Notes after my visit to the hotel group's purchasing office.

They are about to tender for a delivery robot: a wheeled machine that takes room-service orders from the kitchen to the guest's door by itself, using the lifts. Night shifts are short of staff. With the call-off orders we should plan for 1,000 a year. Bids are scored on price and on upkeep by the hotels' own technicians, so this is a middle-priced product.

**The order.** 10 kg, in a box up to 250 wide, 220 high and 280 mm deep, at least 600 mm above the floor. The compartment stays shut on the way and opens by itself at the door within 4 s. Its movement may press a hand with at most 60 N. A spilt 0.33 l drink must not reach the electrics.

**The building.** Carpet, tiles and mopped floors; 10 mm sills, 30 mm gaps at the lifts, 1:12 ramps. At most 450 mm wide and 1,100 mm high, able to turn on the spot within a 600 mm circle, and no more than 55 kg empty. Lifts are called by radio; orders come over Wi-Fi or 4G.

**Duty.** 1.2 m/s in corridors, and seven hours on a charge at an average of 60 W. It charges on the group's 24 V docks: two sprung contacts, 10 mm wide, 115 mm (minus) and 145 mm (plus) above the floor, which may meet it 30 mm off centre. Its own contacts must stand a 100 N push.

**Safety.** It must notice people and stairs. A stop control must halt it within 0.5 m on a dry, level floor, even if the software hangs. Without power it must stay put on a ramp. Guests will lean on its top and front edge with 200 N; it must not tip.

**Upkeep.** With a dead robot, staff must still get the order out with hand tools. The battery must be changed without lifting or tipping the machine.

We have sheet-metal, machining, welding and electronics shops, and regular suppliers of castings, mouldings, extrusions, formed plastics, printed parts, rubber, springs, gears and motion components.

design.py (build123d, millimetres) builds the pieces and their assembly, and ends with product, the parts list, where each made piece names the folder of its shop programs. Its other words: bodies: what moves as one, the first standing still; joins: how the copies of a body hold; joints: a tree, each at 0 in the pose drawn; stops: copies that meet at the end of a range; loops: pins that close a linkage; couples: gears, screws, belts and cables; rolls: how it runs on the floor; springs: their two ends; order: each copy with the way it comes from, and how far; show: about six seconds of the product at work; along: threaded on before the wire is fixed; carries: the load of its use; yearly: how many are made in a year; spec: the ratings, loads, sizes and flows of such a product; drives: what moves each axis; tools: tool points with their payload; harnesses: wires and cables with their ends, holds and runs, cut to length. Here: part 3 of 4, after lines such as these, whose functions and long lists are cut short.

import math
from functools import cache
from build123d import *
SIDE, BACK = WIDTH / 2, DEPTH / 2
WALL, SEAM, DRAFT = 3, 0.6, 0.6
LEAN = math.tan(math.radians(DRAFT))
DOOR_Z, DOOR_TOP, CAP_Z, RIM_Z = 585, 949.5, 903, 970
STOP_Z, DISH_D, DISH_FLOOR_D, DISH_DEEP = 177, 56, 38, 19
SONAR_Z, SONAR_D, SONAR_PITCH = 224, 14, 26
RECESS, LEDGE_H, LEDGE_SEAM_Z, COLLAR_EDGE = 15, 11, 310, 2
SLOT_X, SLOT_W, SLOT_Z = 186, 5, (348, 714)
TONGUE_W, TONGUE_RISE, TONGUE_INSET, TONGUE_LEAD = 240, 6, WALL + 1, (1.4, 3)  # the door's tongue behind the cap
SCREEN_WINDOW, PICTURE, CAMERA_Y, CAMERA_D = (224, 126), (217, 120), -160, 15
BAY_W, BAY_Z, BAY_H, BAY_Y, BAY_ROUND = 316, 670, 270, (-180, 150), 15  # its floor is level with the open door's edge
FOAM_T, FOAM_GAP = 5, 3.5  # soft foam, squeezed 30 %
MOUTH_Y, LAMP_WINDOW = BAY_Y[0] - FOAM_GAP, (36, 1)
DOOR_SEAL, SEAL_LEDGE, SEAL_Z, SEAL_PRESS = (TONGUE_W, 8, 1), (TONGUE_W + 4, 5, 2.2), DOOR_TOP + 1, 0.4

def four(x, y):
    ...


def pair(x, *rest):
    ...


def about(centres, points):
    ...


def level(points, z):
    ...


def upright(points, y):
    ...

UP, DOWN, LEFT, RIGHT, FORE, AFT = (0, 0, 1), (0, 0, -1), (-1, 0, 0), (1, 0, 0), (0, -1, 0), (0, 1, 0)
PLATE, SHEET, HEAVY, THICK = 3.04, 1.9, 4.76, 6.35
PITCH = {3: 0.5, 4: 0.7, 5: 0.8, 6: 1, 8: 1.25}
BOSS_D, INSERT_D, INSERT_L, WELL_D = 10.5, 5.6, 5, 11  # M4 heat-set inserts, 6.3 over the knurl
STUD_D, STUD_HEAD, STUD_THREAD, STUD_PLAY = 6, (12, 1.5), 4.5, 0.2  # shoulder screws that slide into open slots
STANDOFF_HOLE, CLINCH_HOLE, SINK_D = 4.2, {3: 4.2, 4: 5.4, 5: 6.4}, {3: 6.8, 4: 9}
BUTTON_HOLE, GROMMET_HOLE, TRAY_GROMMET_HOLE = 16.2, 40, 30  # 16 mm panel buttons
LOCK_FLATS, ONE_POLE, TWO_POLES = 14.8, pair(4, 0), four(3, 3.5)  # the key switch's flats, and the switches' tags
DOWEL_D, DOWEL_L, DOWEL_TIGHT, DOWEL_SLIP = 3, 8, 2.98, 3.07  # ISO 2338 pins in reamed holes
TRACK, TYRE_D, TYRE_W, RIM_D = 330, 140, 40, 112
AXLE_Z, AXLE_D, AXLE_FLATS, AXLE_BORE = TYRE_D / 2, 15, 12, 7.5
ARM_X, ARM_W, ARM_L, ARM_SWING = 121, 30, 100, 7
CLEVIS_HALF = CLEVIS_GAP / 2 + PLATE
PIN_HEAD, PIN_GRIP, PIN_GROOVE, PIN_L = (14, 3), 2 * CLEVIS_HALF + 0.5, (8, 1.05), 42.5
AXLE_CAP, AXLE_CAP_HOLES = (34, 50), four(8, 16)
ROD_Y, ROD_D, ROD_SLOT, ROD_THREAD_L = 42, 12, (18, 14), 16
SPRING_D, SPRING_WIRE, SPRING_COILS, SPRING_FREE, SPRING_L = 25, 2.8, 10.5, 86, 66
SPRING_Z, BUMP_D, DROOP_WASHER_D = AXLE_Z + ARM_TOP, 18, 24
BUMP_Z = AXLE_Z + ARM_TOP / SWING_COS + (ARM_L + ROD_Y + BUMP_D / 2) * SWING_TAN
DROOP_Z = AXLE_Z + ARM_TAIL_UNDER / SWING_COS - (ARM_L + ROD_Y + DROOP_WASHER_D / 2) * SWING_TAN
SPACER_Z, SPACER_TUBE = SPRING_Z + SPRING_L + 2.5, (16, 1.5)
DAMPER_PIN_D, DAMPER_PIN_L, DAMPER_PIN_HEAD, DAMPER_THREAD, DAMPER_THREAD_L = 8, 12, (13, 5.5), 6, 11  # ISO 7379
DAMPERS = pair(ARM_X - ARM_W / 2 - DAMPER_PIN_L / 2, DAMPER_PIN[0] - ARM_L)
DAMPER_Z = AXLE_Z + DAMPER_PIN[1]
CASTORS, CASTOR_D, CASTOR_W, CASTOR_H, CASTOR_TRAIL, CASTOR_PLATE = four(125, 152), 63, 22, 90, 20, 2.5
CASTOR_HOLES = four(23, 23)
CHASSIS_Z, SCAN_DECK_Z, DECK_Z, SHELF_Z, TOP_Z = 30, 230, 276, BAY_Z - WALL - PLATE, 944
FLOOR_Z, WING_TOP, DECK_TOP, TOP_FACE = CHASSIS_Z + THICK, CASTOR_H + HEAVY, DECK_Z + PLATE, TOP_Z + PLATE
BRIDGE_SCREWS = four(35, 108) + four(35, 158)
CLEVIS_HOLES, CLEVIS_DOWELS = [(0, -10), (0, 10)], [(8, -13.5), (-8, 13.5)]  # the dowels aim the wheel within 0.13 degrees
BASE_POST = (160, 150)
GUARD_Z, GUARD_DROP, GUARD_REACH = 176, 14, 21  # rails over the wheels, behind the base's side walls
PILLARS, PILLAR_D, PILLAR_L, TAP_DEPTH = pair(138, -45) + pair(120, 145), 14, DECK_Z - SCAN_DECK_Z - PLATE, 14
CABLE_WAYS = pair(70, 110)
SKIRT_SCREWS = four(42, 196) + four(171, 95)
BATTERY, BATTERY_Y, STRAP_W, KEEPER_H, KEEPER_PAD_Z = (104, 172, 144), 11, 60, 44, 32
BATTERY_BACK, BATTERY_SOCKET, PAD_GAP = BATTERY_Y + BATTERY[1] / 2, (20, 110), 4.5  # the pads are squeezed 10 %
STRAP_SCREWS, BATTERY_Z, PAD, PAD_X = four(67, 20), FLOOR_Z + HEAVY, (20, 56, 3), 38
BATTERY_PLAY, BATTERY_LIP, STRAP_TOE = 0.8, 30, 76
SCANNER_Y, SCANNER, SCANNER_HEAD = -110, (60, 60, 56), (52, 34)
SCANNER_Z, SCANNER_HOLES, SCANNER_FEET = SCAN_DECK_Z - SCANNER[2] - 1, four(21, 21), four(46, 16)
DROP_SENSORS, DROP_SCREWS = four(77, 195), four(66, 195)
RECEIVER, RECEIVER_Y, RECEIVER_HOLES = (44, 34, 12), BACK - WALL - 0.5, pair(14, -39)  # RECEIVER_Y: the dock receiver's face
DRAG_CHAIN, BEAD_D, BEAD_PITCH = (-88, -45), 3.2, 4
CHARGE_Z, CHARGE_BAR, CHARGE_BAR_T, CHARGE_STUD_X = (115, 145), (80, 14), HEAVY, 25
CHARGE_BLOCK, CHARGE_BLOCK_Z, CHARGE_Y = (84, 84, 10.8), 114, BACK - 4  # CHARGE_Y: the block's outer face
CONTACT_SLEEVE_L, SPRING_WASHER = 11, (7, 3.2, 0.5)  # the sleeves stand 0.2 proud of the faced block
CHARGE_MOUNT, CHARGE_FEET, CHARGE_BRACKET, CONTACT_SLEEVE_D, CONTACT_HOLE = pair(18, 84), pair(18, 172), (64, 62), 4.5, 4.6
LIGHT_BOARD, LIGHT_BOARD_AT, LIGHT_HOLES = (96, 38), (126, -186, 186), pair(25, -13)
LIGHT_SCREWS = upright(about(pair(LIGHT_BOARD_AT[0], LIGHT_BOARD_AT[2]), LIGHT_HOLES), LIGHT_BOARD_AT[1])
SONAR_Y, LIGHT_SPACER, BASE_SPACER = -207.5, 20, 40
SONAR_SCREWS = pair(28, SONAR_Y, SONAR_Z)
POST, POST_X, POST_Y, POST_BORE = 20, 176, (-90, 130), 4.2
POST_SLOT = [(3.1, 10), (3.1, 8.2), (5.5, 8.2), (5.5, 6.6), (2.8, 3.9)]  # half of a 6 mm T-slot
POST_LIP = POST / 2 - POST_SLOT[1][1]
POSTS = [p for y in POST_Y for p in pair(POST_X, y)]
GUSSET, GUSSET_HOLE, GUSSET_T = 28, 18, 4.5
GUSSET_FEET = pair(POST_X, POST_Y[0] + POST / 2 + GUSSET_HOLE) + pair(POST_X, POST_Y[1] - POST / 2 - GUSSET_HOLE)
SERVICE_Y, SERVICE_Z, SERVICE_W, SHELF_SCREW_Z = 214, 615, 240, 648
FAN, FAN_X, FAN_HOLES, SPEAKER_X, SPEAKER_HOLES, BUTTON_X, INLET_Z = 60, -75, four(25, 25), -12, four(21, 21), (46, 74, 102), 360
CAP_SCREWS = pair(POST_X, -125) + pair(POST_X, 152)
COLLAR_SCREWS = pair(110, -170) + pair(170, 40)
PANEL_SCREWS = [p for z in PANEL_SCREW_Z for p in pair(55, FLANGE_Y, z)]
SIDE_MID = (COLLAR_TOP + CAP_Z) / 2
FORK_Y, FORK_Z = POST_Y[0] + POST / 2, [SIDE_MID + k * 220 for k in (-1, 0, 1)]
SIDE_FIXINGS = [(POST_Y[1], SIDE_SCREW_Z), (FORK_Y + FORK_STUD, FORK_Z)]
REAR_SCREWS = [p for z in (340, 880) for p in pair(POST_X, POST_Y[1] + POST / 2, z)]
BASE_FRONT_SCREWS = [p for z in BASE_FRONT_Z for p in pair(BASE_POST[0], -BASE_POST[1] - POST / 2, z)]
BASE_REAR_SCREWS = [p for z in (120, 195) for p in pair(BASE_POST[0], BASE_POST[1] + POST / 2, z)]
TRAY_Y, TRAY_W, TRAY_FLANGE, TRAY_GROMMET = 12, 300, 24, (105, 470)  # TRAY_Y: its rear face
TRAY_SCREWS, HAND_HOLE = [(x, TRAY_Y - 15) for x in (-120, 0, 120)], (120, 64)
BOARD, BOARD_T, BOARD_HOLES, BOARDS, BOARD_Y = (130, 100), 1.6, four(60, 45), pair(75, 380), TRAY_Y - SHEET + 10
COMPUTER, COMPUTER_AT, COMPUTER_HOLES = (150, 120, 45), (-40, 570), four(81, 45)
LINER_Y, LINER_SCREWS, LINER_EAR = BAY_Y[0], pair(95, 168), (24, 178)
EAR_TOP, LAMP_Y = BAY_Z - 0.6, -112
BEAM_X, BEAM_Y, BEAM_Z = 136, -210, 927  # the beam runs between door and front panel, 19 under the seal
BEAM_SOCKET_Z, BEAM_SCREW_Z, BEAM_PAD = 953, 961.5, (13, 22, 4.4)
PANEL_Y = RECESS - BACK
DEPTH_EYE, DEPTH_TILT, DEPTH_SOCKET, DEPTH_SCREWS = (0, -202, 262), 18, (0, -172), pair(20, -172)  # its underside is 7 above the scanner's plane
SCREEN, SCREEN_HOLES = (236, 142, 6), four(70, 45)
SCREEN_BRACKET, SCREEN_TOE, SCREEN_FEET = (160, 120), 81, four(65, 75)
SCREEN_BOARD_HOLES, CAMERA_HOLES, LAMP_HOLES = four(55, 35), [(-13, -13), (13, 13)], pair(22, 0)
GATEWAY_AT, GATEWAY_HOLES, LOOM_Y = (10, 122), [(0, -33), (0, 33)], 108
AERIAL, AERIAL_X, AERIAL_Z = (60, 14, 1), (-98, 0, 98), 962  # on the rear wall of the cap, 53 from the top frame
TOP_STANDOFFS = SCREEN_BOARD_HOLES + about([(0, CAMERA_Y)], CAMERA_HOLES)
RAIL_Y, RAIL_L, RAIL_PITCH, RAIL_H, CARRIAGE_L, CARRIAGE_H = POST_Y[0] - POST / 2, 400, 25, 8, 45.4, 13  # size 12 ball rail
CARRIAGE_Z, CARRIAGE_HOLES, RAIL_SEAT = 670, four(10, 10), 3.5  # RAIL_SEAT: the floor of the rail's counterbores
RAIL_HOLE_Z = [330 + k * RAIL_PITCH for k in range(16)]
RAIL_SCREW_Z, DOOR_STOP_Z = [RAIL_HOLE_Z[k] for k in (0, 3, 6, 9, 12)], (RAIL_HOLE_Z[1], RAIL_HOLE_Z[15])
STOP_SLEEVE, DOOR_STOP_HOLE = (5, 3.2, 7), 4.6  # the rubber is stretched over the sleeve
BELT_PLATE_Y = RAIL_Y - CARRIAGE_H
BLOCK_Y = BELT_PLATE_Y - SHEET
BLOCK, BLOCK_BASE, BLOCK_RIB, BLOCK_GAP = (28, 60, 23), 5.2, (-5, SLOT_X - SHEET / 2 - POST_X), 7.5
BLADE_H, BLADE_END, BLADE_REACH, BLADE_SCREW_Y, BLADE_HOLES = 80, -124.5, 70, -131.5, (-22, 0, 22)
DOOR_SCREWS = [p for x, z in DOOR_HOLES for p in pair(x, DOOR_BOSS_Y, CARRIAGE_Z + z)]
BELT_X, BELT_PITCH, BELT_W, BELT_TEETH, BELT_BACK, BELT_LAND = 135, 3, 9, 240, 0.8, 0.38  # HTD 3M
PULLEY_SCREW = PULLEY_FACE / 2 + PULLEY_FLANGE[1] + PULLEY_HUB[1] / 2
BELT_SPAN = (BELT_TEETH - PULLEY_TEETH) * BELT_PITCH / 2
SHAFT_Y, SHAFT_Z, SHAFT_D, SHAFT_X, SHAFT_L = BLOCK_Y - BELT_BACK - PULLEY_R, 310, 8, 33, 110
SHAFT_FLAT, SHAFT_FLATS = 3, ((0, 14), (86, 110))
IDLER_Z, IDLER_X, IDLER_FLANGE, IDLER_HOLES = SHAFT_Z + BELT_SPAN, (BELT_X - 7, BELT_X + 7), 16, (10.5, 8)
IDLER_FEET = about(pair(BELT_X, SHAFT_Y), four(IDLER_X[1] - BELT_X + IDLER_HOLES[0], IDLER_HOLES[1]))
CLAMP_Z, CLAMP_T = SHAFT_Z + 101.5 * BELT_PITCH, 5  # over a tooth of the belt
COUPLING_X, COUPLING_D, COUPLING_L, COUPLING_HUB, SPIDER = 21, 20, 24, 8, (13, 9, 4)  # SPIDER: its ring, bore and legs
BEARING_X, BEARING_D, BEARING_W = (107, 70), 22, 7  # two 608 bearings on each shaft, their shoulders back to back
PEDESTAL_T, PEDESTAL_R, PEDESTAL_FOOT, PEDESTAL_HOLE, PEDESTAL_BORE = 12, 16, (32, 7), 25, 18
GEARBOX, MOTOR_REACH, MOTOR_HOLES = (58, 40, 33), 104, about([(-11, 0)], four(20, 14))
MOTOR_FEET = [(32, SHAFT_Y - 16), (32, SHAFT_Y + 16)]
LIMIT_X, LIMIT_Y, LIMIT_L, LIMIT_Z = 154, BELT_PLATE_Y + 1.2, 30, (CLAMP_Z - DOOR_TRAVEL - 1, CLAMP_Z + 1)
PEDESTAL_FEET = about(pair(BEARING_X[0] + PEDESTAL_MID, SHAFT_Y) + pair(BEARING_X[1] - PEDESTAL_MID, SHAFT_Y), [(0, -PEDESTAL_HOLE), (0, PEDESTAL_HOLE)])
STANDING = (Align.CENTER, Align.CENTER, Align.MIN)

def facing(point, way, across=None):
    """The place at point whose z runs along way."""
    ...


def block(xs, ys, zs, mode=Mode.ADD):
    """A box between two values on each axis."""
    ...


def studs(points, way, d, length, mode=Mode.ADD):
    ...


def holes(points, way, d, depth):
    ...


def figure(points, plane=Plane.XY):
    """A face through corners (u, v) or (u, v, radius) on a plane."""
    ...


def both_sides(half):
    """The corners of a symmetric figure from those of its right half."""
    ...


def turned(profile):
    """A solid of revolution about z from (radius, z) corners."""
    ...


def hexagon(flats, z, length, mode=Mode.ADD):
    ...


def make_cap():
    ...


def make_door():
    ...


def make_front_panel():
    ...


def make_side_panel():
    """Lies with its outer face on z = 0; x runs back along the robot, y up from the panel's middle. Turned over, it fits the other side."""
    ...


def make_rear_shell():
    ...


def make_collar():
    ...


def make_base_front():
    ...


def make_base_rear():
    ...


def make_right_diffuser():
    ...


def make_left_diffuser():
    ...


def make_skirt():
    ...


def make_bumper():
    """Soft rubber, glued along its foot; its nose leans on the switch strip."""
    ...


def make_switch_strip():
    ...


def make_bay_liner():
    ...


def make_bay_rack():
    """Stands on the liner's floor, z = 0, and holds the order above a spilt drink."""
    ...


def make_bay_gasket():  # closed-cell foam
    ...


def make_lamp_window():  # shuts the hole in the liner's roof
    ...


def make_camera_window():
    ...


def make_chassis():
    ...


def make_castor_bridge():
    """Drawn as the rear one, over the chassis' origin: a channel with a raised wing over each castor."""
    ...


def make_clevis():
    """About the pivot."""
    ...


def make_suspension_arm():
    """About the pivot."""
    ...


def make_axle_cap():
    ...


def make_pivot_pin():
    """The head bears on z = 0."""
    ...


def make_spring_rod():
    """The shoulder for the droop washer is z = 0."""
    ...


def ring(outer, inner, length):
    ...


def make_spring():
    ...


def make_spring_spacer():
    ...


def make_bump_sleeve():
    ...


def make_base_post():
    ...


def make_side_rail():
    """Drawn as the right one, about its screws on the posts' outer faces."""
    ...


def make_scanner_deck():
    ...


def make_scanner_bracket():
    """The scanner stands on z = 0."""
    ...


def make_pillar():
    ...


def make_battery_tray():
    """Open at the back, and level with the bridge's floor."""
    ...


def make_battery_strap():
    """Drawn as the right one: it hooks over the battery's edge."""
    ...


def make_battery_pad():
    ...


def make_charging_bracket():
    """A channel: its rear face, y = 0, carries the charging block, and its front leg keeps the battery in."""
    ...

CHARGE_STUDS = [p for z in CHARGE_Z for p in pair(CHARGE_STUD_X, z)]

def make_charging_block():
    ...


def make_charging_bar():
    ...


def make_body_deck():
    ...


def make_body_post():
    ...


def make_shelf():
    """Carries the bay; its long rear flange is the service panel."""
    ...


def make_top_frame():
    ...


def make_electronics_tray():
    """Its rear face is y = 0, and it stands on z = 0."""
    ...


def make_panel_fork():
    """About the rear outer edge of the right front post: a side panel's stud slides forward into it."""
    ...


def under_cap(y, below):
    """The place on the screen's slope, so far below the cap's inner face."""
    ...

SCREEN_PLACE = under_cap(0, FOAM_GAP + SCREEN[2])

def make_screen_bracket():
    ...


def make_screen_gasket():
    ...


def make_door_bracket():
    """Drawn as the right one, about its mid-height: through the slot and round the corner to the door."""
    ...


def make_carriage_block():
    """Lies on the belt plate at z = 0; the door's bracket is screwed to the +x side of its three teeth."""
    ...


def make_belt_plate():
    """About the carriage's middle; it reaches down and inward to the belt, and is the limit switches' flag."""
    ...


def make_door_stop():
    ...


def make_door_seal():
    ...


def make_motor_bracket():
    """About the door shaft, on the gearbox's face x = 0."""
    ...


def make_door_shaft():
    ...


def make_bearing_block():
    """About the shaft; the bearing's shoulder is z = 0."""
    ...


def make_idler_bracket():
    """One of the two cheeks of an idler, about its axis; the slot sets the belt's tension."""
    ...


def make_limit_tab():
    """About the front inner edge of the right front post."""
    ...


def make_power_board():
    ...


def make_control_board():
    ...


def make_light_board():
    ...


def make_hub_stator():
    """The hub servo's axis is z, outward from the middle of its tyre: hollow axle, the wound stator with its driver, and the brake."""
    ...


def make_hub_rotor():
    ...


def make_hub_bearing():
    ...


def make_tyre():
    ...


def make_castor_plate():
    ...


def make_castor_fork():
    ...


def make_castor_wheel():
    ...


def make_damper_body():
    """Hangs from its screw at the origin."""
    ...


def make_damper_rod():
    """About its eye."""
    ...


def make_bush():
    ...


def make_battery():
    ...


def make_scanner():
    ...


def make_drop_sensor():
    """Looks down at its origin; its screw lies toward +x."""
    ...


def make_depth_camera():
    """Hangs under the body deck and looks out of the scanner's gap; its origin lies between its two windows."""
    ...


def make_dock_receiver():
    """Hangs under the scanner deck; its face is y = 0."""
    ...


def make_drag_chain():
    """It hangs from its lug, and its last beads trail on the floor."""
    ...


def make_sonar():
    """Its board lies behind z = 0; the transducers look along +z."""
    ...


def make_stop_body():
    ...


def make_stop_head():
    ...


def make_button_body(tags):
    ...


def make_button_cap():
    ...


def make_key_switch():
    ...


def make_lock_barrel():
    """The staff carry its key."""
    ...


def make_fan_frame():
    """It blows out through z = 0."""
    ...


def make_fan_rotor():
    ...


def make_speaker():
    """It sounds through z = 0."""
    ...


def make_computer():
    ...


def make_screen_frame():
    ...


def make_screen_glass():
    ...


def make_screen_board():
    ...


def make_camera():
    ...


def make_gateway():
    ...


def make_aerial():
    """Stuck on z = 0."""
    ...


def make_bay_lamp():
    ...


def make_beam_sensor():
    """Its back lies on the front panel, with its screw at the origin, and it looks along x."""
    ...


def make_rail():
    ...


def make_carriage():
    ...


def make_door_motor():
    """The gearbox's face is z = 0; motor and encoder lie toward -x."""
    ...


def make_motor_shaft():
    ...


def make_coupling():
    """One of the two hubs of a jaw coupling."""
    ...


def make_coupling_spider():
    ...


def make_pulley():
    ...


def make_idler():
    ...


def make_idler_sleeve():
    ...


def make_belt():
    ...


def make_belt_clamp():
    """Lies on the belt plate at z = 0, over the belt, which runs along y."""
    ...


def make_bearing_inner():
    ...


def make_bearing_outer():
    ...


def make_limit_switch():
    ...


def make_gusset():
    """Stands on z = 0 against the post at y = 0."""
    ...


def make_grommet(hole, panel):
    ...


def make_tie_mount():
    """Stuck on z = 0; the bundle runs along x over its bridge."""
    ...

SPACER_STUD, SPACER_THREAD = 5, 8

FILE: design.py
HEADS = {"ISO7380": {3: (5.7, 1.65, 2), 4: (7.6, 2.2, 2.5), 5: (9.5, 2.75, 3), 6: (10.5, 3.3, 4)},  # across, high, key
         "ISO4762": {3: (5.5, 3, 2.5), 4: (7, 4, 3), 5: (8.5, 5, 4), 6: (10, 6, 5)}}


def make_screw(kind, d, length):
    r = d / 2
    tip = [(0, -length), (0.76 * r, -length), (r, 0.24 * r - length)]
    with BuildPart() as screw:
        if kind == "Cap":
            head, top, key = HEADS["ISO4762"][d]
            turned([*tip, (r, 0), (head / 2, 0), (head / 2, 0.9 * top), (0.45 * head, top), (0, top)])
        elif kind in ("Button", "Flange"):
            head, top, key = HEADS["ISO7380"][d]
            brim = [(1.17 * d, 0), (1.17 * d, 0.2 * d)] if kind == "Flange" else [(head / 2, 0), (head / 2, 0.15 * top)]
            turned([*tip, (r, 0), *brim, (0.45 * head, 0.4 * top), (0.24 * head, top), (0, top)])
        elif kind == "Sunk":
            top, key = 0, HEADS["ISO7380"][d][2]
            turned([*tip, (r, -0.62 * d), (1.12 * d, 0), (0, 0)])
        else:
            top, key = 0, 2
            turned([*tip, (r, 0), (0, 0)])
        hexagon(key, top, -0.4 * d, Mode.SUBTRACT)
    return screw.part


def make_nut(d, flats, height, collar=0):
    with BuildPart() as nut:
        hexagon(flats, 0, height)
        Cylinder(0.46 * flats, height + collar, align=STANDING)
        Hole(d / 2)
    return nut.part


def make_shoulder_screw(shoulder, head, thread):
    """The shoulder bears on z = 0. shoulder, head and thread: across and long."""
    d, length = shoulder
    with BuildPart() as screw:
        studs([(0, 0, 0)], DOWN, *thread)
        studs([(0, 0, 0)], UP, d, length)
        studs([(0, 0, length)], UP, *head)
        hexagon(d / 2, length + head[1], -0.4 * d, Mode.SUBTRACT)
    return screw.part


def make_dowel():
    with BuildPart() as dowel:
        Cylinder(DOWEL_D / 2, DOWEL_L, align=STANDING)
        chamfer(dowel.edges().filter_by(GeomType.CIRCLE), 0.3)
    return dowel.part


def make_slot_nut(d):
    """Its shoulders bear under the slot's lips at z = 0; the slot runs along x. A sprung ball on the slot's floor keeps it where it is put."""
    with BuildPart() as nut:
        extrude(figure(both_sides([(2.9, 1), (2.9, 0), (5.2, 0), (5.2, -1.5), (3.2, -3.5)]), Plane.YZ.offset(-5)), amount=15)
        Hole(d / 2)
        with Locations((6.5, 0, POST_SLOT[-1][1] - POST_SLOT[1][1] + 1.5)):
            Sphere(1.5)  # pushed in 0.5
    return nut.part


def make_insert(d, bore, length):
    with BuildPart() as insert:
        turned([(d / 2, 0), (bore / 2, 0), (bore / 2, -length), (d / 2, -length)])
    return insert.part


def make_spacer(d, flats, length):
    with BuildPart() as spacer:
        hexagon(flats, 0, length)
        studs([(0, 0, 0)], DOWN, d, SPACER_STUD)
        holes([(0, 0, length)], DOWN, d, SPACER_THREAD)
    return spacer.part


def make_clinch_nut(d, outer, height):
    with BuildPart() as nut:
        turned([(d / 2, -0.9), (CLINCH_HOLE[d] / 2, -0.9), (CLINCH_HOLE[d] / 2, 0), (outer / 2, 0), (outer / 2, height), (d / 2, height)])
    return nut.part


def make_e_clip():
    with BuildPart() as clip:
        add(ring(16, PIN_GROOVE[0], 1))
        block((0, 8), (-3.3, 3.3), (0, 1), Mode.SUBTRACT)
    return clip.part


# ---- Places. Of a pair, the left copy comes first.
HANDS = (-1, 1)
SIDES = [(1, "left", -1), (2, "right", 1)]
HERE, ABOUT_TURN = Pos(), Rot(0, 0, 180)


def on(points, way=UP, across=None):
    return [facing(p, way, across) for p in points]


def outward(points, across=None, sense=1):
    return [facing(p, (math.copysign(1, p[0]) * sense, 0, 0), across) for p in points]


def inward(points, across=None):
    return outward(points, across, -1)


def lifted(places, by):
    return [p * Pos(0, 0, by) for p in places]


def on_shaft(x, rise=0):
    return pair(x, SHAFT_Y, SHAFT_Z + rise)


PIVOTS = pair(ARM_X, -ARM_L, AXLE_Z)
HUBS = outward(pair(TRACK / 2, 0, AXLE_Z))
PIVOT_PINS = inward(pair(ARM_X + CLEVIS_HALF, -ARM_L, AXLE_Z), UP)
RODS = on(pair(ARM_X, ROD_Y, 0))
AXLE_CAP_Z = AXLE_Z - AXLE_FLATS / 2 - THICK
BATTERY_PADS = on(pair(PAD_X, 0, BATTERY_Z + BATTERY[2])) + on([(0, BATTERY_BACK, BATTERY_Z + KEEPER_PAD_Z)], AFT, UP)
CASTOR_AXLES = [(x, y + CASTOR_TRAIL, CASTOR_D / 2) for x, y in CASTORS]
STOP_AT, FAN_AT = (0, DISH_DEEP - BACK, STOP_Z), (FAN_X, SERVICE_Y - PLATE, SERVICE_Z)
BUTTONS = [(x, SERVICE_Y, SERVICE_Z) for x in BUTTON_X]
MOTOR_AT = (GEARBOX[2] / 2, SHAFT_Y, SHAFT_Z)
PEDESTALS = [facing(p, (s * way, 0, 0), (0, s * way, 0)) for x, way in zip(BEARING_X, (1, -1)) for s, p in zip(HANDS, on_shaft(x))]
CONTACTS = on(upright(CHARGE_STUDS, CHARGE_Y - CONTACT_SLEEVE_L), FORE)
LINER_ROOF = facing((0, LAMP_Y, BAY_Z + BAY_H + WALL - 2 * (LAMP_Y - LINER_Y) * LEAN), (0, 2 * LEAN, 1))
CHEEKS = [facing(p, UP, (p[0] * (BELT_X - x), 0, 0)) for x in IDLER_X for p in on_shaft(x, BELT_SPAN)]
TOP_BOARD_Z = TOP_Z + 8
AERIALS = on([(x, BACK - WALL - (AERIAL_Z - CAP_Z) * LEAN, AERIAL_Z) for x in AERIAL_X], (0, -1, -LEAN))
BASE_BOSSES, LIGHT_BOSSES = lifted(on(BASE_FRONT_SCREWS, AFT), -BASE_SPACER), lifted(on(LIGHT_SCREWS, AFT), -LIGHT_SPACER)

# Faces of the posts that take a screw
ON_BASE_REAR, ON_REAR = on(BASE_REAR_SCREWS, AFT, UP), on(REAR_SCREWS, AFT, UP)
ON_GUARDS = outward(level(four(BASE_POST[0] + POST / 2, BASE_POST[1]), GUARD_Z), UP)
ON_SHELF = inward([(x - math.copysign(POST / 2, x), y, SHELF_SCREW_Z) for x, y in POSTS], UP)
ON_SIDES, SIDE_STUDS = [inward([(s * (POST_X + POST / 2), y, z) for s in HANDS for z in heights]) for y, heights in SIDE_FIXINGS]
ON_FORKS = on([(s * POST_X, FORK_Y, z) for s in HANDS for z in FORK_Z], AFT, UP)
ON_GUSSETS = on(pair(POST_X, POST_Y[0] + POST / 2, DECK_TOP + GUSSET_HOLE), AFT, UP) + on(pair(POST_X, POST_Y[1] - POST / 2, DECK_TOP + GUSSET_HOLE), FORE, UP)
ON_RAILS = on([p for z in RAIL_SCREW_Z for p in pair(POST_X, RAIL_Y, z)], FORE, UP)
ON_DOOR_STOPS = on([p for z in DOOR_STOP_Z for p in pair(POST_X, RAIL_Y, z)], FORE, UP)
ON_LIMITS = on([(POST_X - POST / 2, POST_Y[0], z) for z in LIMIT_Z], LEFT, UP)

# Fasteners, in sets: what the set holds, its piece and its places.
# Screws without a lock nut are bought with a locking patch, which their standard names leave out
FASTENERS = {
    "bridges": ("Sunk screw M4x10", on(level(BRIDGE_SCREWS, BATTERY_Z))),
    "base posts": ("Button screw M5x16", on(level(four(*BASE_POST), CASTOR_H), DOWN)),
    "castor nuts": ("Clinch nut M5", on(level(about(CASTORS, CASTOR_HOLES), WING_TOP))),
    "castors": ("Button screw M5x10", on(level(about(CASTORS, CASTOR_HOLES), CASTOR_H - CASTOR_PLATE), DOWN)),
    **{f"{side} clevis nuts": ("Clinch nut M5", on(level(about([(s * ARM_X, -ARM_L)], CLEVIS_HOLES), CASTOR_H - PLATE), DOWN)) for _, side, s in SIDES},
    "dowels": ("Dowel pin 3x8", on(level(about(pair(ARM_X, -ARM_L), CLEVIS_DOWELS), WING_TOP - DOWEL_L))),
    "clevises": ("Button screw M5x10", on(level(about(pair(ARM_X, -ARM_L), CLEVIS_HOLES), WING_TOP))),
    "left axle": ("Cap screw M6x20", on(level(about([(-ARM_X, 0)], AXLE_CAP_HOLES), AXLE_CAP_Z), DOWN)),  # to 2 Nm above the locking patch's running torque: the cap bears on the axle, 0.2 off the arm
    "right axle": ("Cap screw M6x20", on(level(about([(ARM_X, 0)], AXLE_CAP_HOLES), AXLE_CAP_Z), DOWN)),
    **{f"{side} damper pin": ("Damper pin", inward([(s * (ARM_X - ARM_W / 2), DAMPERS[0][1], DAMPER_Z)])) for _, side, s in SIDES},  # to 3.5 Nm above the running torque
    "dampers": ("Button screw M6x12", on(level(DAMPERS, SCAN_DECK_Z + PLATE))),
    "dock receiver": ("Button screw M3x5", on(level(about([(0, RECEIVER_Y)], RECEIVER_HOLES), SCAN_DECK_Z - 2), DOWN)),
    "depth camera": ("Button screw M3x8", on(level(DEPTH_SCREWS, DECK_TOP))),
    "battery": ("Button screw M5x12", on(level(STRAP_SCREWS, BATTERY_Z + SHEET))),
    "drop sensors": ("Button screw M3x6", on(level(DROP_SCREWS, FLOOR_Z + 3))),
    "drag chain": ("Button screw M4x6", on([(*DRAG_CHAIN, CHASSIS_Z - 1)], DOWN)),
    "charging bracket": ("Button screw M4x12", on(level(CHARGE_FEET, BATTERY_Z + PLATE))),
    "charging washers": ("Spring washer M3", CONTACTS),
    "charging bars": ("Button screw M3x16", lifted(CONTACTS, SPRING_WASHER[2])),
    "charging nuts": ("Clinch nut M4", on(upright(CHARGE_MOUNT, CHARGE_Y - CHARGE_BLOCK[2] - PLATE), FORE)),
    "charging block": ("Sunk screw M4x20", on(upright(CHARGE_MOUNT, CHARGE_Y), AFT)),
    "scanner": ("Button screw M3x6", on(level(about([(0, SCANNER_Y)], SCANNER_HOLES), SCANNER_Z - SHEET), DOWN)),
    "scanner bracket": ("Button screw M3x5", on(level(about([(0, SCANNER_Y)], SCANNER_FEET), SCAN_DECK_Z - SHEET), DOWN)),
    "pillars": ("Button screw M6x12", on(level(PILLARS, SCAN_DECK_Z), DOWN)),
    "spring rods": ("Button screw M6x12", lifted(RODS, SCAN_DECK_Z + PLATE)),
    "droop": ("Lock nut M8", on(pair(ARM_X, ROD_Y, DROOP_Z - 2), DOWN)),
    "scanner deck": ("Button screw M5x12", on(level(four(*BASE_POST), SCAN_DECK_Z + PLATE))),
    "body deck": ("Button screw M6x12", on(level(PILLARS, DECK_TOP))),

    "gusset nuts": ("Clinch nut M5", on(level(GUSSET_FEET, DECK_Z), DOWN)),
    "deck nuts": ("Clinch nut M4", on(level(TRAY_SCREWS + MOTOR_FEET + PEDESTAL_FEET, DECK_Z), DOWN)),
    "body posts": ("Button screw M5x12", on(level(POSTS, DECK_Z), DOWN)),
    "base slot nuts": ("Slot nut M5", lifted(ON_BASE_REAR, -POST_LIP)),
    "guard slot nuts": ("Slot nut M3", lifted(ON_GUARDS, -POST_LIP)),
    "side rails": ("Button screw M3x6", lifted(ON_GUARDS, SHEET)),
    "body slot nuts": ("Slot nut M5", lifted(ON_GUSSETS + ON_SHELF + ON_REAR, -POST_LIP)),
    "rail slot nuts": ("Slot nut M3", lifted(ON_RAILS + ON_DOOR_STOPS + ON_LIMITS + ON_FORKS, -POST_LIP)),
    "forks": ("Button screw M3x10", lifted(ON_FORKS, SHEET)),
    "gussets": ("Button screw M5x10", lifted(on(level(GUSSET_FEET, DECK_TOP)) + ON_GUSSETS, GUSSET_T)),
    "rails": ("Cap screw M3x8", lifted(ON_RAILS, RAIL_SEAT)),
    "door stops": ("Button screw M3x16", lifted(ON_DOOR_STOPS, RAIL_SEAT + STOP_SLEEVE[2])),
    "carriages": ("Cap screw M3x10", on(upright(about(pair(POST_X, CARRIAGE_Z), CARRIAGE_HOLES), BLOCK_Y - BLOCK_BASE), FORE)),
    **{f"{side} clamp nuts": ("Clinch nut M3", on(upright(about([(s * BELT_X, CLAMP_Z)], pair(10, 0)), BELT_PLATE_Y), AFT)) for _, side, s in SIDES},
    "belt clamps": ("Cap screw M3x10", on(upright(about(pair(BELT_X, CLAMP_Z), pair(10, 0)), BLOCK_Y - CLAMP_T), FORE)),
    "motor": ("Button screw M4x6", on([(MOTOR_AT[0] + SHEET, SHAFT_Y + v, SHAFT_Z - u) for u, v in MOTOR_HOLES], RIGHT)),
    "motor bracket": ("Button screw M4x8", on(level(MOTOR_FEET, DECK_TOP + SHEET))),
    "couplings": ("Set screw M4x6", on([p for z in (COUPLING_HUB / 2, COUPLING_L - COUPLING_HUB / 2) for p in on_shaft(COUPLING_X + z, SHAFT_FLAT + 6)])),
    "pulleys": ("Set screw M4x6", on(on_shaft(BELT_X - PULLEY_SCREW, SHAFT_FLAT + 6))),
    "bearing blocks": ("Button screw M4x12", on(level(PEDESTAL_FEET, DECK_TOP + PEDESTAL_FOOT[1]))),
    **{f"cheek {k} nuts": ("Clinch nut M3", [cheek * p for p in on(level(four(*IDLER_HOLES)[::2], SHELF_Z - SHEET - IDLER_Z), DOWN)]) for k, cheek in enumerate(CHEEKS, 1)},
    "idler brackets": ("Sunk screw M3x8", on(level(IDLER_FEET, SHELF_Z + PLATE))),
    "idlers": ("Button screw M5x25", inward(on_shaft(IDLER_X[0] - SHEET, BELT_SPAN))),
    "idler nuts": ("Lock nut M5", outward(on_shaft(IDLER_X[1] + SHEET, BELT_SPAN))),
    "limit tabs": ("Button screw M3x6", lifted(ON_LIMITS, SHEET)),
    "limit switches": ("Thin nut M8", on([(LIMIT_X, RAIL_Y, z) for z in LIMIT_Z], FORE) + on([(LIMIT_X, RAIL_Y + SHEET, z) for z in LIMIT_Z], AFT)),
    "tray standoffs": ("Standoff M3x10", on(upright(about(BOARDS, BOARD_HOLES), TRAY_Y - SHEET), AFT)),
    "boards": ("Button screw M3x6", on(upright(about(BOARDS, BOARD_HOLES), BOARD_Y + BOARD_T), AFT)),
    "computer nuts": ("Clinch nut M4", on(upright(about([COMPUTER_AT], COMPUTER_HOLES), TRAY_Y - SHEET), FORE)),
    "tray nuts": ("Clinch nut M3", on(level(TRAY_SCREWS, SHELF_Z - SHEET), DOWN)),
    "computer": ("Button screw M4x6", on(upright(about([COMPUTER_AT], COMPUTER_HOLES), TRAY_Y + 2), AFT)),
    "tray foot": ("Button screw M4x8", on(level(TRAY_SCREWS, DECK_TOP + SHEET))),
    "tray head": ("Sunk screw M3x8", on(level(TRAY_SCREWS, SHELF_Z + PLATE))),
    "shelf nuts": ("Clinch nut M4", on(level(LINER_SCREWS, SHELF_Z), DOWN) + on(upright(about([(FAN_X, SERVICE_Z)], FAN_HOLES), SERVICE_Y), AFT)
                   + lifted(on(PANEL_SCREWS[2:4], AFT), PLATE)),
    "top nuts": ("Clinch nut M4", lifted(on(PANEL_SCREWS[4:], AFT), PLATE)),
    "fan": ("Button screw M4x30", on(upright(about([(FAN_X, SERVICE_Z)], FAN_HOLES), FAN_AT[1] - 25), FORE)),
    "speaker": ("Button screw M3x6", on(upright(about([(SPEAKER_X, SERVICE_Z)], SPEAKER_HOLES), FAN_AT[1] - 2), FORE)),
    "buttons": ("Panel nut M16", lifted(on(BUTTONS, FORE), PLATE)),
    "shelf": ("Button screw M5x8", lifted(ON_SHELF, PLATE)),
    "collar inserts": ("Insert M4", on(level(COLLAR_SCREWS, DECK_Z))),
    "collar": ("Button screw M4x8", on(level(COLLAR_SCREWS, DECK_TOP))),
    "top standoffs": ("Standoff M3x8", on(level(TOP_STANDOFFS, TOP_Z))),
    "top boards": ("Button screw M3x6", on(level(TOP_STANDOFFS, TOP_BOARD_Z + BOARD_T))),
    "gateway and lamp": ("Button screw M3x5", on(level(about([GATEWAY_AT], GATEWAY_HOLES) + about([(0, LAMP_Y)], LAMP_HOLES), TOP_FACE + 2))),
    "beam sensors": ("Button screw M3x8", lifted(on(pair(BEAM_X, PANEL_Y, BEAM_SCREW_Z), AFT), BEAM_PAD[2])),
    "screen": ("Button screw M3x5", [SCREEN_PLACE * p for p in on(level(SCREEN_HOLES, -SHEET), DOWN)]),
    "screen bracket": ("Button screw M3x5", on(level(SCREEN_FEET, TOP_FACE + SHEET))),
    "top frame": ("Button screw M5x12", on(level(POSTS, TOP_FACE))),
    "panel inserts": ("Insert M4", on(PANEL_SCREWS[:2], AFT)),
    "panel foot": ("Button screw M4x8", lifted(on(PANEL_SCREWS[:2], AFT), PLATE)),
    "front panel": ("Button screw M4x16", on([(x, PANEL_Y, z) for x, _, z in PANEL_SCREWS[2:]], FORE)),
    "door inserts": ("Insert M4", on(DOOR_SCREWS, AFT)),
    "door": ("Button screw M4x6", lifted(on(DOOR_SCREWS, AFT), SHEET)),
    "door brackets": ("Button screw M4x8", outward([p for z in BLADE_HOLES for p in pair(SLOT_X + SHEET / 2, BLADE_SCREW_Y, CARRIAGE_Z + z)])),
    "left inserts": ("Insert M4", ON_SIDES[:3] + SIDE_STUDS[:3]),
    "right inserts": ("Insert M4", ON_SIDES[3:] + SIDE_STUDS[3:]),
    "left studs": ("Panel stud", SIDE_STUDS[:3]),
    "right studs": ("Panel stud", SIDE_STUDS[3:]),
    "side panels": ("Flange screw M4x25", lifted(ON_SIDES, POST)),
    "cap inserts": ("Insert M4", on(level(CAP_SCREWS, TOP_FACE), DOWN)),
    "cap": ("Button screw M4x8", on(level(CAP_SCREWS, TOP_Z), DOWN)),
    "liner": ("Button screw M4x8", on(level(LINER_SCREWS, EAR_TOP))),
    "rear shell": ("Button screw M5x8", lifted(ON_REAR, WALL)),
    "base inserts": ("Insert M4", BASE_BOSSES),
    "base spacers": ("Spacer M4x40", BASE_BOSSES),
    "light inserts": ("Insert M3", LIGHT_BOSSES + on(SONAR_SCREWS, AFT)),
    "light spacers": ("Spacer M3x20", LIGHT_BOSSES),
    "lights and sonar": ("Button screw M3x6", lifted(on(LIGHT_SCREWS + SONAR_SCREWS, AFT), BOARD_T)),
    "stop": ("Panel nut M16", lifted(on([STOP_AT], AFT), WALL)),
    "base front": ("Flange screw M4x25", lifted(on(BASE_FRONT_SCREWS, AFT), POST)),
    "base rear": ("Button screw M5x8", lifted(ON_BASE_REAR, WALL)),
    "skirt": ("Button screw M4x8", on(level(SKIRT_SCREWS, CHASSIS_Z - WALL), DOWN)),
}

# Cable tie mounts: the copy that carries each, its foot, the way it faces and the way the bundle runs
STRAP_X, MAST_Y = BATTERY[0] / 2 + BATTERY_PLAY + SHEET, POST_Y[1] - POST / 2
MOUNTS = {
    "left wheel": ("Battery strap-1", (-STRAP_X, 0, 150), LEFT, UP),
    "right wheel": ("Battery strap-2", (STRAP_X, 0, 150), RIGHT, UP),
    "nose": ("Castor bridge-1", (0, -118, BATTERY_Z), UP, AFT),
    "depth 1": ("Body deck-1", (-sum(BEARING_X) / 2, SHAFT_Y, DECK_TOP), UP, AFT),
    "depth 2": ("Electronics tray-1", (-45, TRAY_Y - SHEET, 400), FORE, UP),
    **{name: ("Scanner deck-1", (x, y, SCAN_DECK_Z), DOWN, way) for name, x, y, way in (
        ("crossing", 0, 100, LEFT), ("charge", -74, 165, FORE), ("front 1", -50, -160, RIGHT), ("front 2", 50, -160, RIGHT), ("front 3", 84, -80, AFT),
        ("front 4", 84, 58, AFT), ("floor 1", 68, -45, AFT), ("floor 2", 68, 35, AFT), ("scanner", 20, 20, AFT), ("rear 1", 0, 150, RIGHT), ("rear 2", 74, 160, FORE))},
    **{name: ("Electronics tray-1", (x, TRAY_Y - SHEET, z), FORE, DOWN) for name, x, z in (("door 1", 105, 420), ("door 2", 125, 550))},
    "service 1": ("Electronics tray-1", (-138, TRAY_Y, 520), AFT, UP),
    "network": ("Electronics tray-1", (115, TRAY_Y, 540), AFT, RIGHT),
    **{name: ("Shelf-1", (x, y, SHELF_Z), DOWN, way) for name, x, y, way in (
        ("service 2", -138, 85, AFT), ("service 3", -70, 140, RIGHT), ("service 4", 10, 140, RIGHT), ("speaker", 115, 150, RIGHT))},
    **{f"mast {k + 1}": ("Body post-4", (POST_X, MAST_Y, 460 + 140 * k), FORE, UP) for k in range(4)},
    **{name: ("Top frame-1", (x, y, TOP_FACE), UP, way) for name, x, y, way in (
        ("gateway", 128, 126, LEFT), ("top 1", 150, 40, FORE), ("top 2", 130, -70, FORE), ("top 3", -110, -95, LEFT), ("camera", -70, -125, FORE))},
}


def fastener_places(piece):
    return [p for name, places in FASTENERS.values() if name == piece for p in places]


def fasteners(*sets):
    """The copies of some sets, each with its place."""
    count, found = {}, {}
    for key, (name, places) in FASTENERS.items():
        for place in places:
            count[name] = count.get(name, 0) + 1
            if key in sets:
                found[f"{name}-{count[name]}"] = place
    return found


def copies(piece, places):
    return [place * piece for place in places]


if __name__ == "__main__":
    assembly = Compound(children=[
        HERE * make_cap(),  # Cap-1
        HERE * make_door(),  # Door-1
        HERE * make_front_panel(),  # Front panel-1
        *copies(make_side_panel(), inward(pair(SIDE, 0, SIDE_MID))),  # Side panel
        HERE * make_rear_shell(),  # Rear shell-1
        HERE * make_collar(),  # Collar-1
        HERE * make_base_front(),  # Base front-1
        HERE * make_base_rear(),  # Base rear-1
        HERE * make_left_diffuser(),  # Left diffuser-1
        HERE * make_right_diffuser(),  # Right diffuser-1
        HERE * make_skirt(),  # Skirt-1
        *copies(make_bumper(), [HERE, ABOUT_TURN]),  # Bumper
        *copies(make_switch_strip(), [HERE, ABOUT_TURN]),  # Switch strip
        HERE * make_bay_liner(),  # Bay liner-1
        Pos(0, 0, BAY_Z) * make_bay_rack(),  # Bay rack-1
        facing((0, MOUTH_Y, BAY_Z + BAY_H / 2), AFT) * make_bay_gasket(),  # Bay gasket-1
        LINER_ROOF * make_lamp_window(),  # Lamp window-1
        under_cap(CAMERA_Y, 0) * make_camera_window(),  # Camera window-1
        Pos(0, 0, CHASSIS_Z) * make_chassis(),  # Chassis-1
        *copies(make_castor_bridge(), lifted([ABOUT_TURN, HERE], FLOOR_Z)),  # Castor bridge
        *copies(make_castor_plate(), on(level(CASTORS, CASTOR_H))),  # Castor plate
        *copies(make_castor_fork(), on(level(CASTORS, CASTOR_H))),  # Castor fork
        *copies(make_castor_wheel(), on(CASTOR_AXLES, RIGHT)),  # Castor wheel
        *copies(make_clevis(), on(PIVOTS)),  # Clevis
        *copies(make_suspension_arm(), on(PIVOTS)),  # Suspension arm
        *copies(make_bush(), lifted([facing(p, way) for p in PIVOTS for way in (LEFT, RIGHT)], ARM_W / 2)),  # Bush
        *copies(make_pivot_pin(), PIVOT_PINS),  # Pivot pin
        *copies(make_e_clip(), lifted(PIVOT_PINS, PIN_GRIP)),  # Circlip
        *copies(make_axle_cap(), on(pair(ARM_X, 0, AXLE_CAP_Z))),  # Axle cap
        *copies(make_hub_stator(), HUBS),  # Hub stator
        *copies(make_hub_rotor(), HUBS),  # Hub rotor
        *copies(make_hub_bearing(), [hub * Pos(0, 0, z) for hub in HUBS for z in (10, -17)]),  # Hub bearing
        *copies(make_tyre(), HUBS),  # Tyre
        *copies(make_spring_rod(), lifted(RODS, DROOP_Z)),  # Spring rod
        *copies(make_spring(), lifted(RODS, SPRING_Z)),  # Spring
        *copies(make_bump_sleeve(), lifted(RODS, BUMP_Z)),  # Bump sleeve
        *copies(ring(24, 13, 2.5), lifted(RODS, SPRING_Z + SPRING_L)),  # Spring seat
        *copies(make_spring_spacer(), lifted(RODS, SPACER_Z)),  # Spring spacer
        *copies(ring(DROOP_WASHER_D, 8.4, 2), lifted(RODS, DROOP_Z - 2)),  # Droop washer
        *copies(make_damper_body(), on(level(DAMPERS, SCAN_DECK_Z))),  # Damper body
        *copies(make_damper_rod(), on(level(DAMPERS, DAMPER_Z))),  # Damper rod
        *copies(make_base_post(), on(level(four(*BASE_POST), WING_TOP))),  # Base post
        *copies(make_side_rail(), [turn * Pos(BASE_POST[0] + POST / 2, 0, GUARD_Z) for turn in (ABOUT_TURN, HERE)]),  # Side rail
        Pos(0, 0, SCAN_DECK_Z) * make_scanner_deck(),  # Scanner deck-1
        Pos(0, SCANNER_Y, SCANNER_Z) * make_scanner_bracket(),  # Scanner bracket-1
        Pos(0, SCANNER_Y, SCANNER_Z) * make_scanner(),  # Scanner-1
        *copies(make_pillar(), on(level(PILLARS, SCAN_DECK_Z + PLATE))),  # Pillar
        Pos(0, 0, FLOOR_Z) * make_battery_tray(),  # Battery tray-1
        Pos(0, BATTERY_Y, BATTERY_Z) * make_battery(),  # Battery-1
        *copies(make_battery_strap(), lifted([ABOUT_TURN, HERE], BATTERY_Z)),  # Battery strap
        *copies(make_battery_pad(), lifted(BATTERY_PADS, PAD_GAP - FOAM_T)),  # Battery pad
        *copies(make_drop_sensor(), [facing((x, y, FLOOR_Z), UP, (-x, 0, 0)) for x, y in DROP_SENSORS]),  # Drop sensor
        Pos(DEPTH_EYE) * make_depth_camera(),  # Depth camera-1
        Pos(0, RECEIVER_Y, SCAN_DECK_Z) * make_dock_receiver(),  # Dock receiver-1
        Pos(*DRAG_CHAIN, CHASSIS_Z) * make_drag_chain(),  # Drag chain-1
        Pos(0, CHARGE_Y - CHARGE_BLOCK[2], BATTERY_Z) * make_charging_bracket(),  # Charging bracket-1
        facing((0, CHARGE_Y - CHARGE_BLOCK[2], CHARGE_BLOCK_Z), AFT, LEFT) * make_charging_block(),  # Charging block-1
        *copies(ring(CONTACT_SLEEVE_D, 3.2, CONTACT_SLEEVE_L), on(upright(CHARGE_STUDS, CHARGE_Y), FORE)),  # Contact sleeve
        *copies(make_charging_bar(), on([(0, CHARGE_Y, z) for z in CHARGE_Z], AFT)),  # Charging bar
        *copies(make_light_board(), lifted(on(pair(*LIGHT_BOARD_AT), FORE), -BOARD_T)),  # Light board
        facing((0, SONAR_Y, SONAR_Z), FORE) * make_sonar(),  # Sonar-1
        facing(STOP_AT, FORE) * make_stop_body(),  # Stop switch-1
        facing(STOP_AT, FORE) * make_stop_head(),  # Stop button-1
        Pos(0, 0, DECK_Z) * make_body_deck(),  # Body deck-1
        *copies(make_body_post(), on(level(POSTS, DECK_TOP))),  # Body post
        *copies(make_gusset(), on(pair(POST_X, POST_Y[0] + POST / 2, DECK_TOP)) + on(pair(POST_X, POST_Y[1] - POST / 2, DECK_TOP), UP, LEFT)),  # Gusset
        *copies(make_panel_fork(), [facing((s * (POST_X + POST / 2), FORK_Y, z), (0, 0, s), (s, 0, 0)) for s in HANDS for z in FORK_Z]),  # Panel fork
        *copies(make_grommet(GROMMET_HOLE, PLATE), on(level(CABLE_WAYS, SCAN_DECK_Z) + level(CABLE_WAYS, DECK_Z))),  # Deck grommet
        facing((TRAY_GROMMET[0], TRAY_Y, TRAY_GROMMET[1]), FORE) * make_grommet(TRAY_GROMMET_HOLE, SHEET),  # Tray grommet-1
        Pos(0, TRAY_Y, DECK_TOP) * make_electronics_tray(),  # Electronics tray-1
        facing(upright(BOARDS, BOARD_Y)[0], AFT, LEFT) * make_power_board(),  # Power board-1
        facing(upright(BOARDS, BOARD_Y)[1], AFT, LEFT) * make_control_board(),  # Control board-1
        facing((COMPUTER_AT[0], TRAY_Y, COMPUTER_AT[1]), AFT, LEFT) * make_computer(),  # Computer-1
        Pos(0, 0, SHELF_Z) * make_shelf(),  # Shelf-1
        facing(FAN_AT, FORE) * make_fan_frame(),  # Fan frame-1
        facing(FAN_AT, FORE) * make_fan_rotor(),  # Fan rotor-1
        facing((SPEAKER_X, *FAN_AT[1:]), FORE) * make_speaker(),  # Speaker-1
        facing(BUTTONS[0], AFT) * make_button_body(ONE_POLE),  # Panel switch-1
        facing(BUTTONS[0], AFT) * make_button_cap(),  # Panel button-1
        facing(BUTTONS[1], AFT) * make_button_body(TWO_POLES),  # Release switch-1
        facing(BUTTONS[1], AFT) * make_button_cap(),  # Release button-1
        facing(BUTTONS[2], AFT) * make_key_switch(),  # Door switch-1
        facing(BUTTONS[2], AFT) * make_lock_barrel(),  # Lock barrel-1
        Pos(0, 0, TOP_Z) * make_top_frame(),  # Top frame-1
        Pos(0, 0, TOP_FACE) * make_screen_bracket(),  # Screen bracket-1
        SCREEN_PLACE * make_screen_frame(),  # Screen frame-1
        SCREEN_PLACE * make_screen_glass(),  # Screen glass-1
        SCREEN_PLACE * Pos(0, 0, SCREEN[2]) * make_screen_gasket(),  # Screen gasket-1
        Pos(0, 0, TOP_BOARD_Z) * make_screen_board(),  # Screen computer-1
        Pos(0, CAMERA_Y, TOP_BOARD_Z) * make_camera(),  # Camera-1
        Pos(*GATEWAY_AT, TOP_FACE) * make_gateway(),  # Gateway-1
        *copies(make_aerial(), AERIALS),  # Aerial
        Pos(0, LAMP_Y, TOP_FACE) * make_bay_lamp(),  # Bay lamp-1
        *copies(make_beam_sensor(), on(pair(BEAM_X, PANEL_Y, BEAM_SCREW_Z))),  # Beam sensor
        *copies(make_rail(), on(pair(POST_X, RAIL_Y, (RAIL_HOLE_Z[0] + RAIL_HOLE_Z[-1]) / 2), FORE, UP)),  # Rail
        *copies(make_carriage(), on(pair(POST_X, RAIL_Y, CARRIAGE_Z), FORE, UP)),  # Carriage
        *copies(ring(*STOP_SLEEVE), lifted(ON_DOOR_STOPS, RAIL_SEAT)),  # Stop sleeve
        *copies(make_door_stop(), lifted(ON_DOOR_STOPS, RAIL_H)),  # Door stop
        *copies(make_belt_plate(), [facing((-POST_X, BLOCK_Y, CARRIAGE_Z), AFT, LEFT), facing((POST_X, BELT_PLATE_Y, CARRIAGE_Z), FORE)]),  # Belt plate
        *copies(make_carriage_block(), [facing((s * POST_X, BLOCK_Y, CARRIAGE_Z), FORE, (s, 0, 0)) for s in HANDS]),  # Carriage block
        *copies(make_door_bracket(), [Pos(0, 0, CARRIAGE_Z) * Rot(0, turn, 0) for turn in (180, 0)]),  # Door bracket
        facing((0, PANEL_Y, SEAL_Z), (0, -LEAN, -1)) * Pos(0, RECESS - TONGUE_INSET - WALL + SEAL_PRESS - DOOR_SEAL[1] / 2) * make_door_seal(),  # Door seal-1
        Pos(MOTOR_AT) * make_motor_bracket(),  # Motor bracket-1
        facing(MOTOR_AT, RIGHT, DOWN) * make_door_motor(),  # Door motor-1
        facing(MOTOR_AT, RIGHT, DOWN) * make_motor_shaft(),  # Motor shaft-1
        *copies(make_coupling(), outward(on_shaft(COUPLING_X), UP) + inward(on_shaft(COUPLING_X + COUPLING_L), UP)),  # Coupling
        *copies(make_coupling_spider(), outward(on_shaft(COUPLING_X), UP)),  # Coupling spider
        *copies(make_door_shaft(), outward(on_shaft(SHAFT_X), UP)),  # Door shaft
        *copies(make_bearing_block(), PEDESTALS),  # Bearing block
        *copies(make_bearing_outer(), PEDESTALS),  # Outer ring
        *copies(make_bearing_inner(), PEDESTALS),  # Inner ring
        *copies(make_pulley(), outward(on_shaft(BELT_X), UP)),  # Pulley
        *copies(make_idler_bracket(), CHEEKS),  # Idler bracket
        *copies(make_idler_sleeve(), outward(on_shaft(IDLER_X[0], BELT_SPAN))),  # Idler sleeve
        *copies(make_idler(), outward(on_shaft(BELT_X, BELT_SPAN), UP)),  # Idler
        *copies(make_belt(), on(on_shaft(BELT_X), RIGHT, UP)),  # Belt
        *copies(make_belt_clamp(), on(pair(BELT_X, BLOCK_Y, CLAMP_Z), FORE)),  # Belt clamp
        *copies(make_limit_tab(), on([(POST_X - POST / 2, RAIL_Y, z) for z in LIMIT_Z])),  # Limit tab
        *copies(make_limit_switch(), on([(LIMIT_X, LIMIT_Y, z) for z in LIMIT_Z], AFT)),  # Limit sensor
        *copies(make_tie_mount(), [facing(*place) for _, *place in MOUNTS.values()]),  # Tie mount
        *copies(make_screw("Button", 3, 5), fastener_places("Button screw M3x5")),  # Button screw M3x5
        *copies(make_screw("Button", 3, 6), fastener_places("Button screw M3x6")),  # Button screw M3x6
        *copies(make_screw("Button", 3, 8), fastener_places("Button screw M3x8")),  # Button screw M3x8
        *copies(make_screw("Button", 3, 10), fastener_places("Button screw M3x10")),  # Button screw M3x10
        *copies(make_screw("Button", 3, 16), fastener_places("Button screw M3x16")),  # Button screw M3x16
        *copies(make_screw("Button", 4, 6), fastener_places("Button screw M4x6")),  # Button screw M4x6
        *copies(make_screw("Button", 4, 8), fastener_places("Button screw M4x8")),  # Button screw M4x8
        *copies(make_screw("Button", 4, 12), fastener_places("Button screw M4x12")),  # Button screw M4x12
        *copies(make_screw("Button", 4, 16), fastener_places("Button screw M4x16")),  # Button screw M4x16
        *copies(make_screw("Button", 4, 30), fastener_places("Button screw M4x30")),  # Button screw M4x30
        *copies(make_screw("Button", 5, 8), fastener_places("Button screw M5x8")),  # Button screw M5x8
        *copies(make_screw("Button", 5, 10), fastener_places("Button screw M5x10")),  # Button screw M5x10
        *copies(make_screw("Button", 5, 12), fastener_places("Button screw M5x12")),  # Button screw M5x12
        *copies(make_screw("Button", 5, 16), fastener_places("Button screw M5x16")),  # Button screw M5x16
        *copies(make_screw("Button", 5, 25), fastener_places("Button screw M5x25")),  # Button screw M5x25
        *copies(make_screw("Button", 6, 12), fastener_places("Button screw M6x12")),  # Button screw M6x12
        *copies(make_screw("Cap", 3, 8), fastener_places("Cap screw M3x8")),  # Cap screw M3x8
        *copies(make_screw("Cap", 3, 10), fastener_places("Cap screw M3x10")),  # Cap screw M3x10
        *copies(make_screw("Cap", 6, 20), fastener_places("Cap screw M6x20")),  # Cap screw M6x20
        *copies(make_screw("Flange", 4, 25), fastener_places("Flange screw M4x25")),  # Flange screw M4x25
        *copies(make_screw("Sunk", 3, 8), fastener_places("Sunk screw M3x8")),  # Sunk screw M3x8
        *copies(make_screw("Sunk", 4, 10), fastener_places("Sunk screw M4x10")),  # Sunk screw M4x10
        *copies(make_screw("Sunk", 4, 20), fastener_places("Sunk screw M4x20")),  # Sunk screw M4x20

        *copies(make_screw("Set", 4, 6), fastener_places("Set screw M4x6")),  # Set screw M4x6
        *copies(make_shoulder_screw((DAMPER_PIN_D, DAMPER_PIN_L), DAMPER_PIN_HEAD, (DAMPER_THREAD, DAMPER_THREAD_L)), fastener_places("Damper pin")),  # Damper pin
        *copies(make_shoulder_screw((STUD_D, SHEET + STUD_PLAY), STUD_HEAD, (4, STUD_THREAD)), fastener_places("Panel stud")),  # Panel stud
        *copies(make_dowel(), fastener_places("Dowel pin 3x8")),  # Dowel pin 3x8
        *copies(ring(*SPRING_WASHER), fastener_places("Spring washer M3")),  # Spring washer M3
        *copies(make_spacer(3, 5.5, LIGHT_SPACER), fastener_places("Spacer M3x20")),  # Spacer M3x20
        *copies(make_spacer(4, 8, BASE_SPACER), fastener_places("Spacer M4x40")),  # Spacer M4x40
        *copies(make_nut(5, 8, 4.7, 1.5), fastener_places("Lock nut M5")),  # Lock nut M5
        *copies(make_nut(8, 13, 6.8, 2.4), fastener_places("Lock nut M8")),  # Lock nut M8
        *copies(make_nut(8, 13, 4), fastener_places("Thin nut M8")),  # Thin nut M8
        *copies(make_nut(16, 19, 3), fastener_places("Panel nut M16")),  # Panel nut M16
        *copies(make_slot_nut(3), fastener_places("Slot nut M3")),  # Slot nut M3
        *copies(make_slot_nut(5), fastener_places("Slot nut M5")),  # Slot nut M5
        *copies(make_clinch_nut(3, 6.3, 1.5), fastener_places("Clinch nut M3")),  # Clinch nut M3
        *copies(make_clinch_nut(4, 7.9, 2), fastener_places("Clinch nut M4")),  # Clinch nut M4
        *copies(make_clinch_nut(5, 8.7, 2), fastener_places("Clinch nut M5")),  # Clinch nut M5
        *copies(make_insert(3, 4, 4), fastener_places("Insert M3")),  # Insert M3
        *copies(make_insert(4, INSERT_D, INSERT_L), fastener_places("Insert M4")),  # Insert M4
        *copies(ring(STANDOFF_HOLE, 3, 8), fastener_places("Standoff M3x8")),  # Standoff M3x8
        *copies(ring(STANDOFF_HOLE, 3, 10), fastener_places("Standoff M3x10")),  # Standoff M3x10
    ])


# ---- Parts list
def made(material, finish, *names, **more):
    return {name: {"folder": name.lower().replace(" ", "_"), "material": material, "finish": finish, **more} for name in names}


def unit(sold_as, material, finish, grams, threads=None):
    return {"bought": sold_as, "material": material, "finish": finish, "grams": grams, **({"threads": threads} if threads else {})}


def threads(d, points, way, depth, male=False, pitch=None):
    return [{"male": male, "d": d, "pitch": pitch or PITCH[d], "from": list(p), "to": list(Vector(p) + Vector(way) * depth)} for p in points]


STANDARDS = {"Button screw": "ISO7380", "Cap screw": "ISO4762", "Sunk screw": "ISO10642", "Set screw": "ISO4026",
             "Lock nut": "ISO7040", "Clinch nut": "CLINCH", "Standoff": "STANDOFF", "Dowel pin": "ISO2338", "Spring washer": "DIN137"}
HUB = "5.5 inch brushless hub servo with encoder, CAN driver and 4 Nm spring-applied brake, 24 V 150 W, 8.5 Nm"
DAMPER = "hydraulic damper 15 mm, stroke 20, 8 mm eye, 1 N s/mm both ways"
JAW_COUPLING = "jaw coupling 20 x 24, 8 mm bores, with set screws"
CASTOR = "swivel castor, 63 mm polyurethane wheel, 50 kg"
GUIDE = "miniature ball rail MGN12 x 400 with carriage MGN12H"
GEAR_MOTOR = "worm gear motor 5840, 24 V 100 rpm 0.65 Nm, twin shaft, with encoder"
IDLER = "idler pulley HTD 3M, 20 teeth, on ball bearings"
SCREEN_UNIT = "10.1 inch touch screen, LVDS, 5 W"
STOP = "emergency stop button 16 mm, 2 NC contacts, 24 V 3 A"
PUSH, MOMENTARY = "latching push button 16 mm, 24 V 5 A", "momentary push button 16 mm, 2 NO contacts, 24 V 5 A"
KEY_SWITCH = "key switch 16 mm, spring return, key out only when off, 1 NO contact, 24 V 3 A"
FAN_UNIT = "fan 60 x 25, 12 V 1.5 W"
PIECES = {
    **made("ABS", "white paint", "Cap", "Door", "Front panel", "Side panel", "Rear shell", "Collar", "Base front", "Base rear", "Skirt"),
    **made("ABS", "white plastic", "Bay liner", "Bay rack"),
    **made("PC", "#cfe2ff plastic", "Left diffuser", "Right diffuser"),
    **made("PC", "#15171c plastic", "Camera window"),
    **made("PC", "clear", "Lamp window"),
    **made("rubber EPDM", "black rubber", "Bumper"),
    **made("mild steel S235", "black paint", "Chassis", "Body deck", "Battery tray", "Battery strap", "Door bracket"),
    **made("structural steel S355", "black paint", "Castor bridge"),
    **made("mild steel S235", "white paint", "Scanner deck"),
    **made("mild steel S235", "zinc steel", "Clevis", "Axle cap", "Scanner bracket", "Charging bracket", "Electronics tray", "Screen bracket", "Belt plate",
           "Motor bracket", "Idler bracket", "Limit tab", "Panel fork", "Side rail"),
    **made("aluminium 5052-H32", "aluminium", "Shelf", "Top frame"),
    **made("aluminium 6063-T6", "black anodised aluminium", "Base post", "Body post"),
    **made("aluminium 6061-T6", "aluminium", "Suspension arm", "Carriage block", "Bearing block", "Spring spacer"),
    **made("aluminium 6061-T6", "black anodised aluminium", "Pillar"),
    **made("free-cutting steel 11SMnPb30", "zinc steel", "Spring rod"),
    **made("stainless steel 303", "stainless steel", "Pivot pin", "Door shaft"),
    **made("spring steel", "steel", "Spring"),
    **made("copper", "nickel", "Charging bar"),
    **made("acetal (POM)", "black plastic", "Charging block"),
    **made("rubber NBR", "black rubber", "Door stop"),
    **made("foam", "black rubber", "Battery pad", "Screen gasket", "Bay gasket"),
    **made("felt", "black rubber", "Door seal"),
    **made("FR4", "green plastic", "Power board", "Control board"),
    **made("FR4", "white plastic", "Light board"),
    "Hub stator": unit(HUB, "steel", "steel", 1080),
    "Hub rotor": unit(HUB, "steel", "black paint", 950),
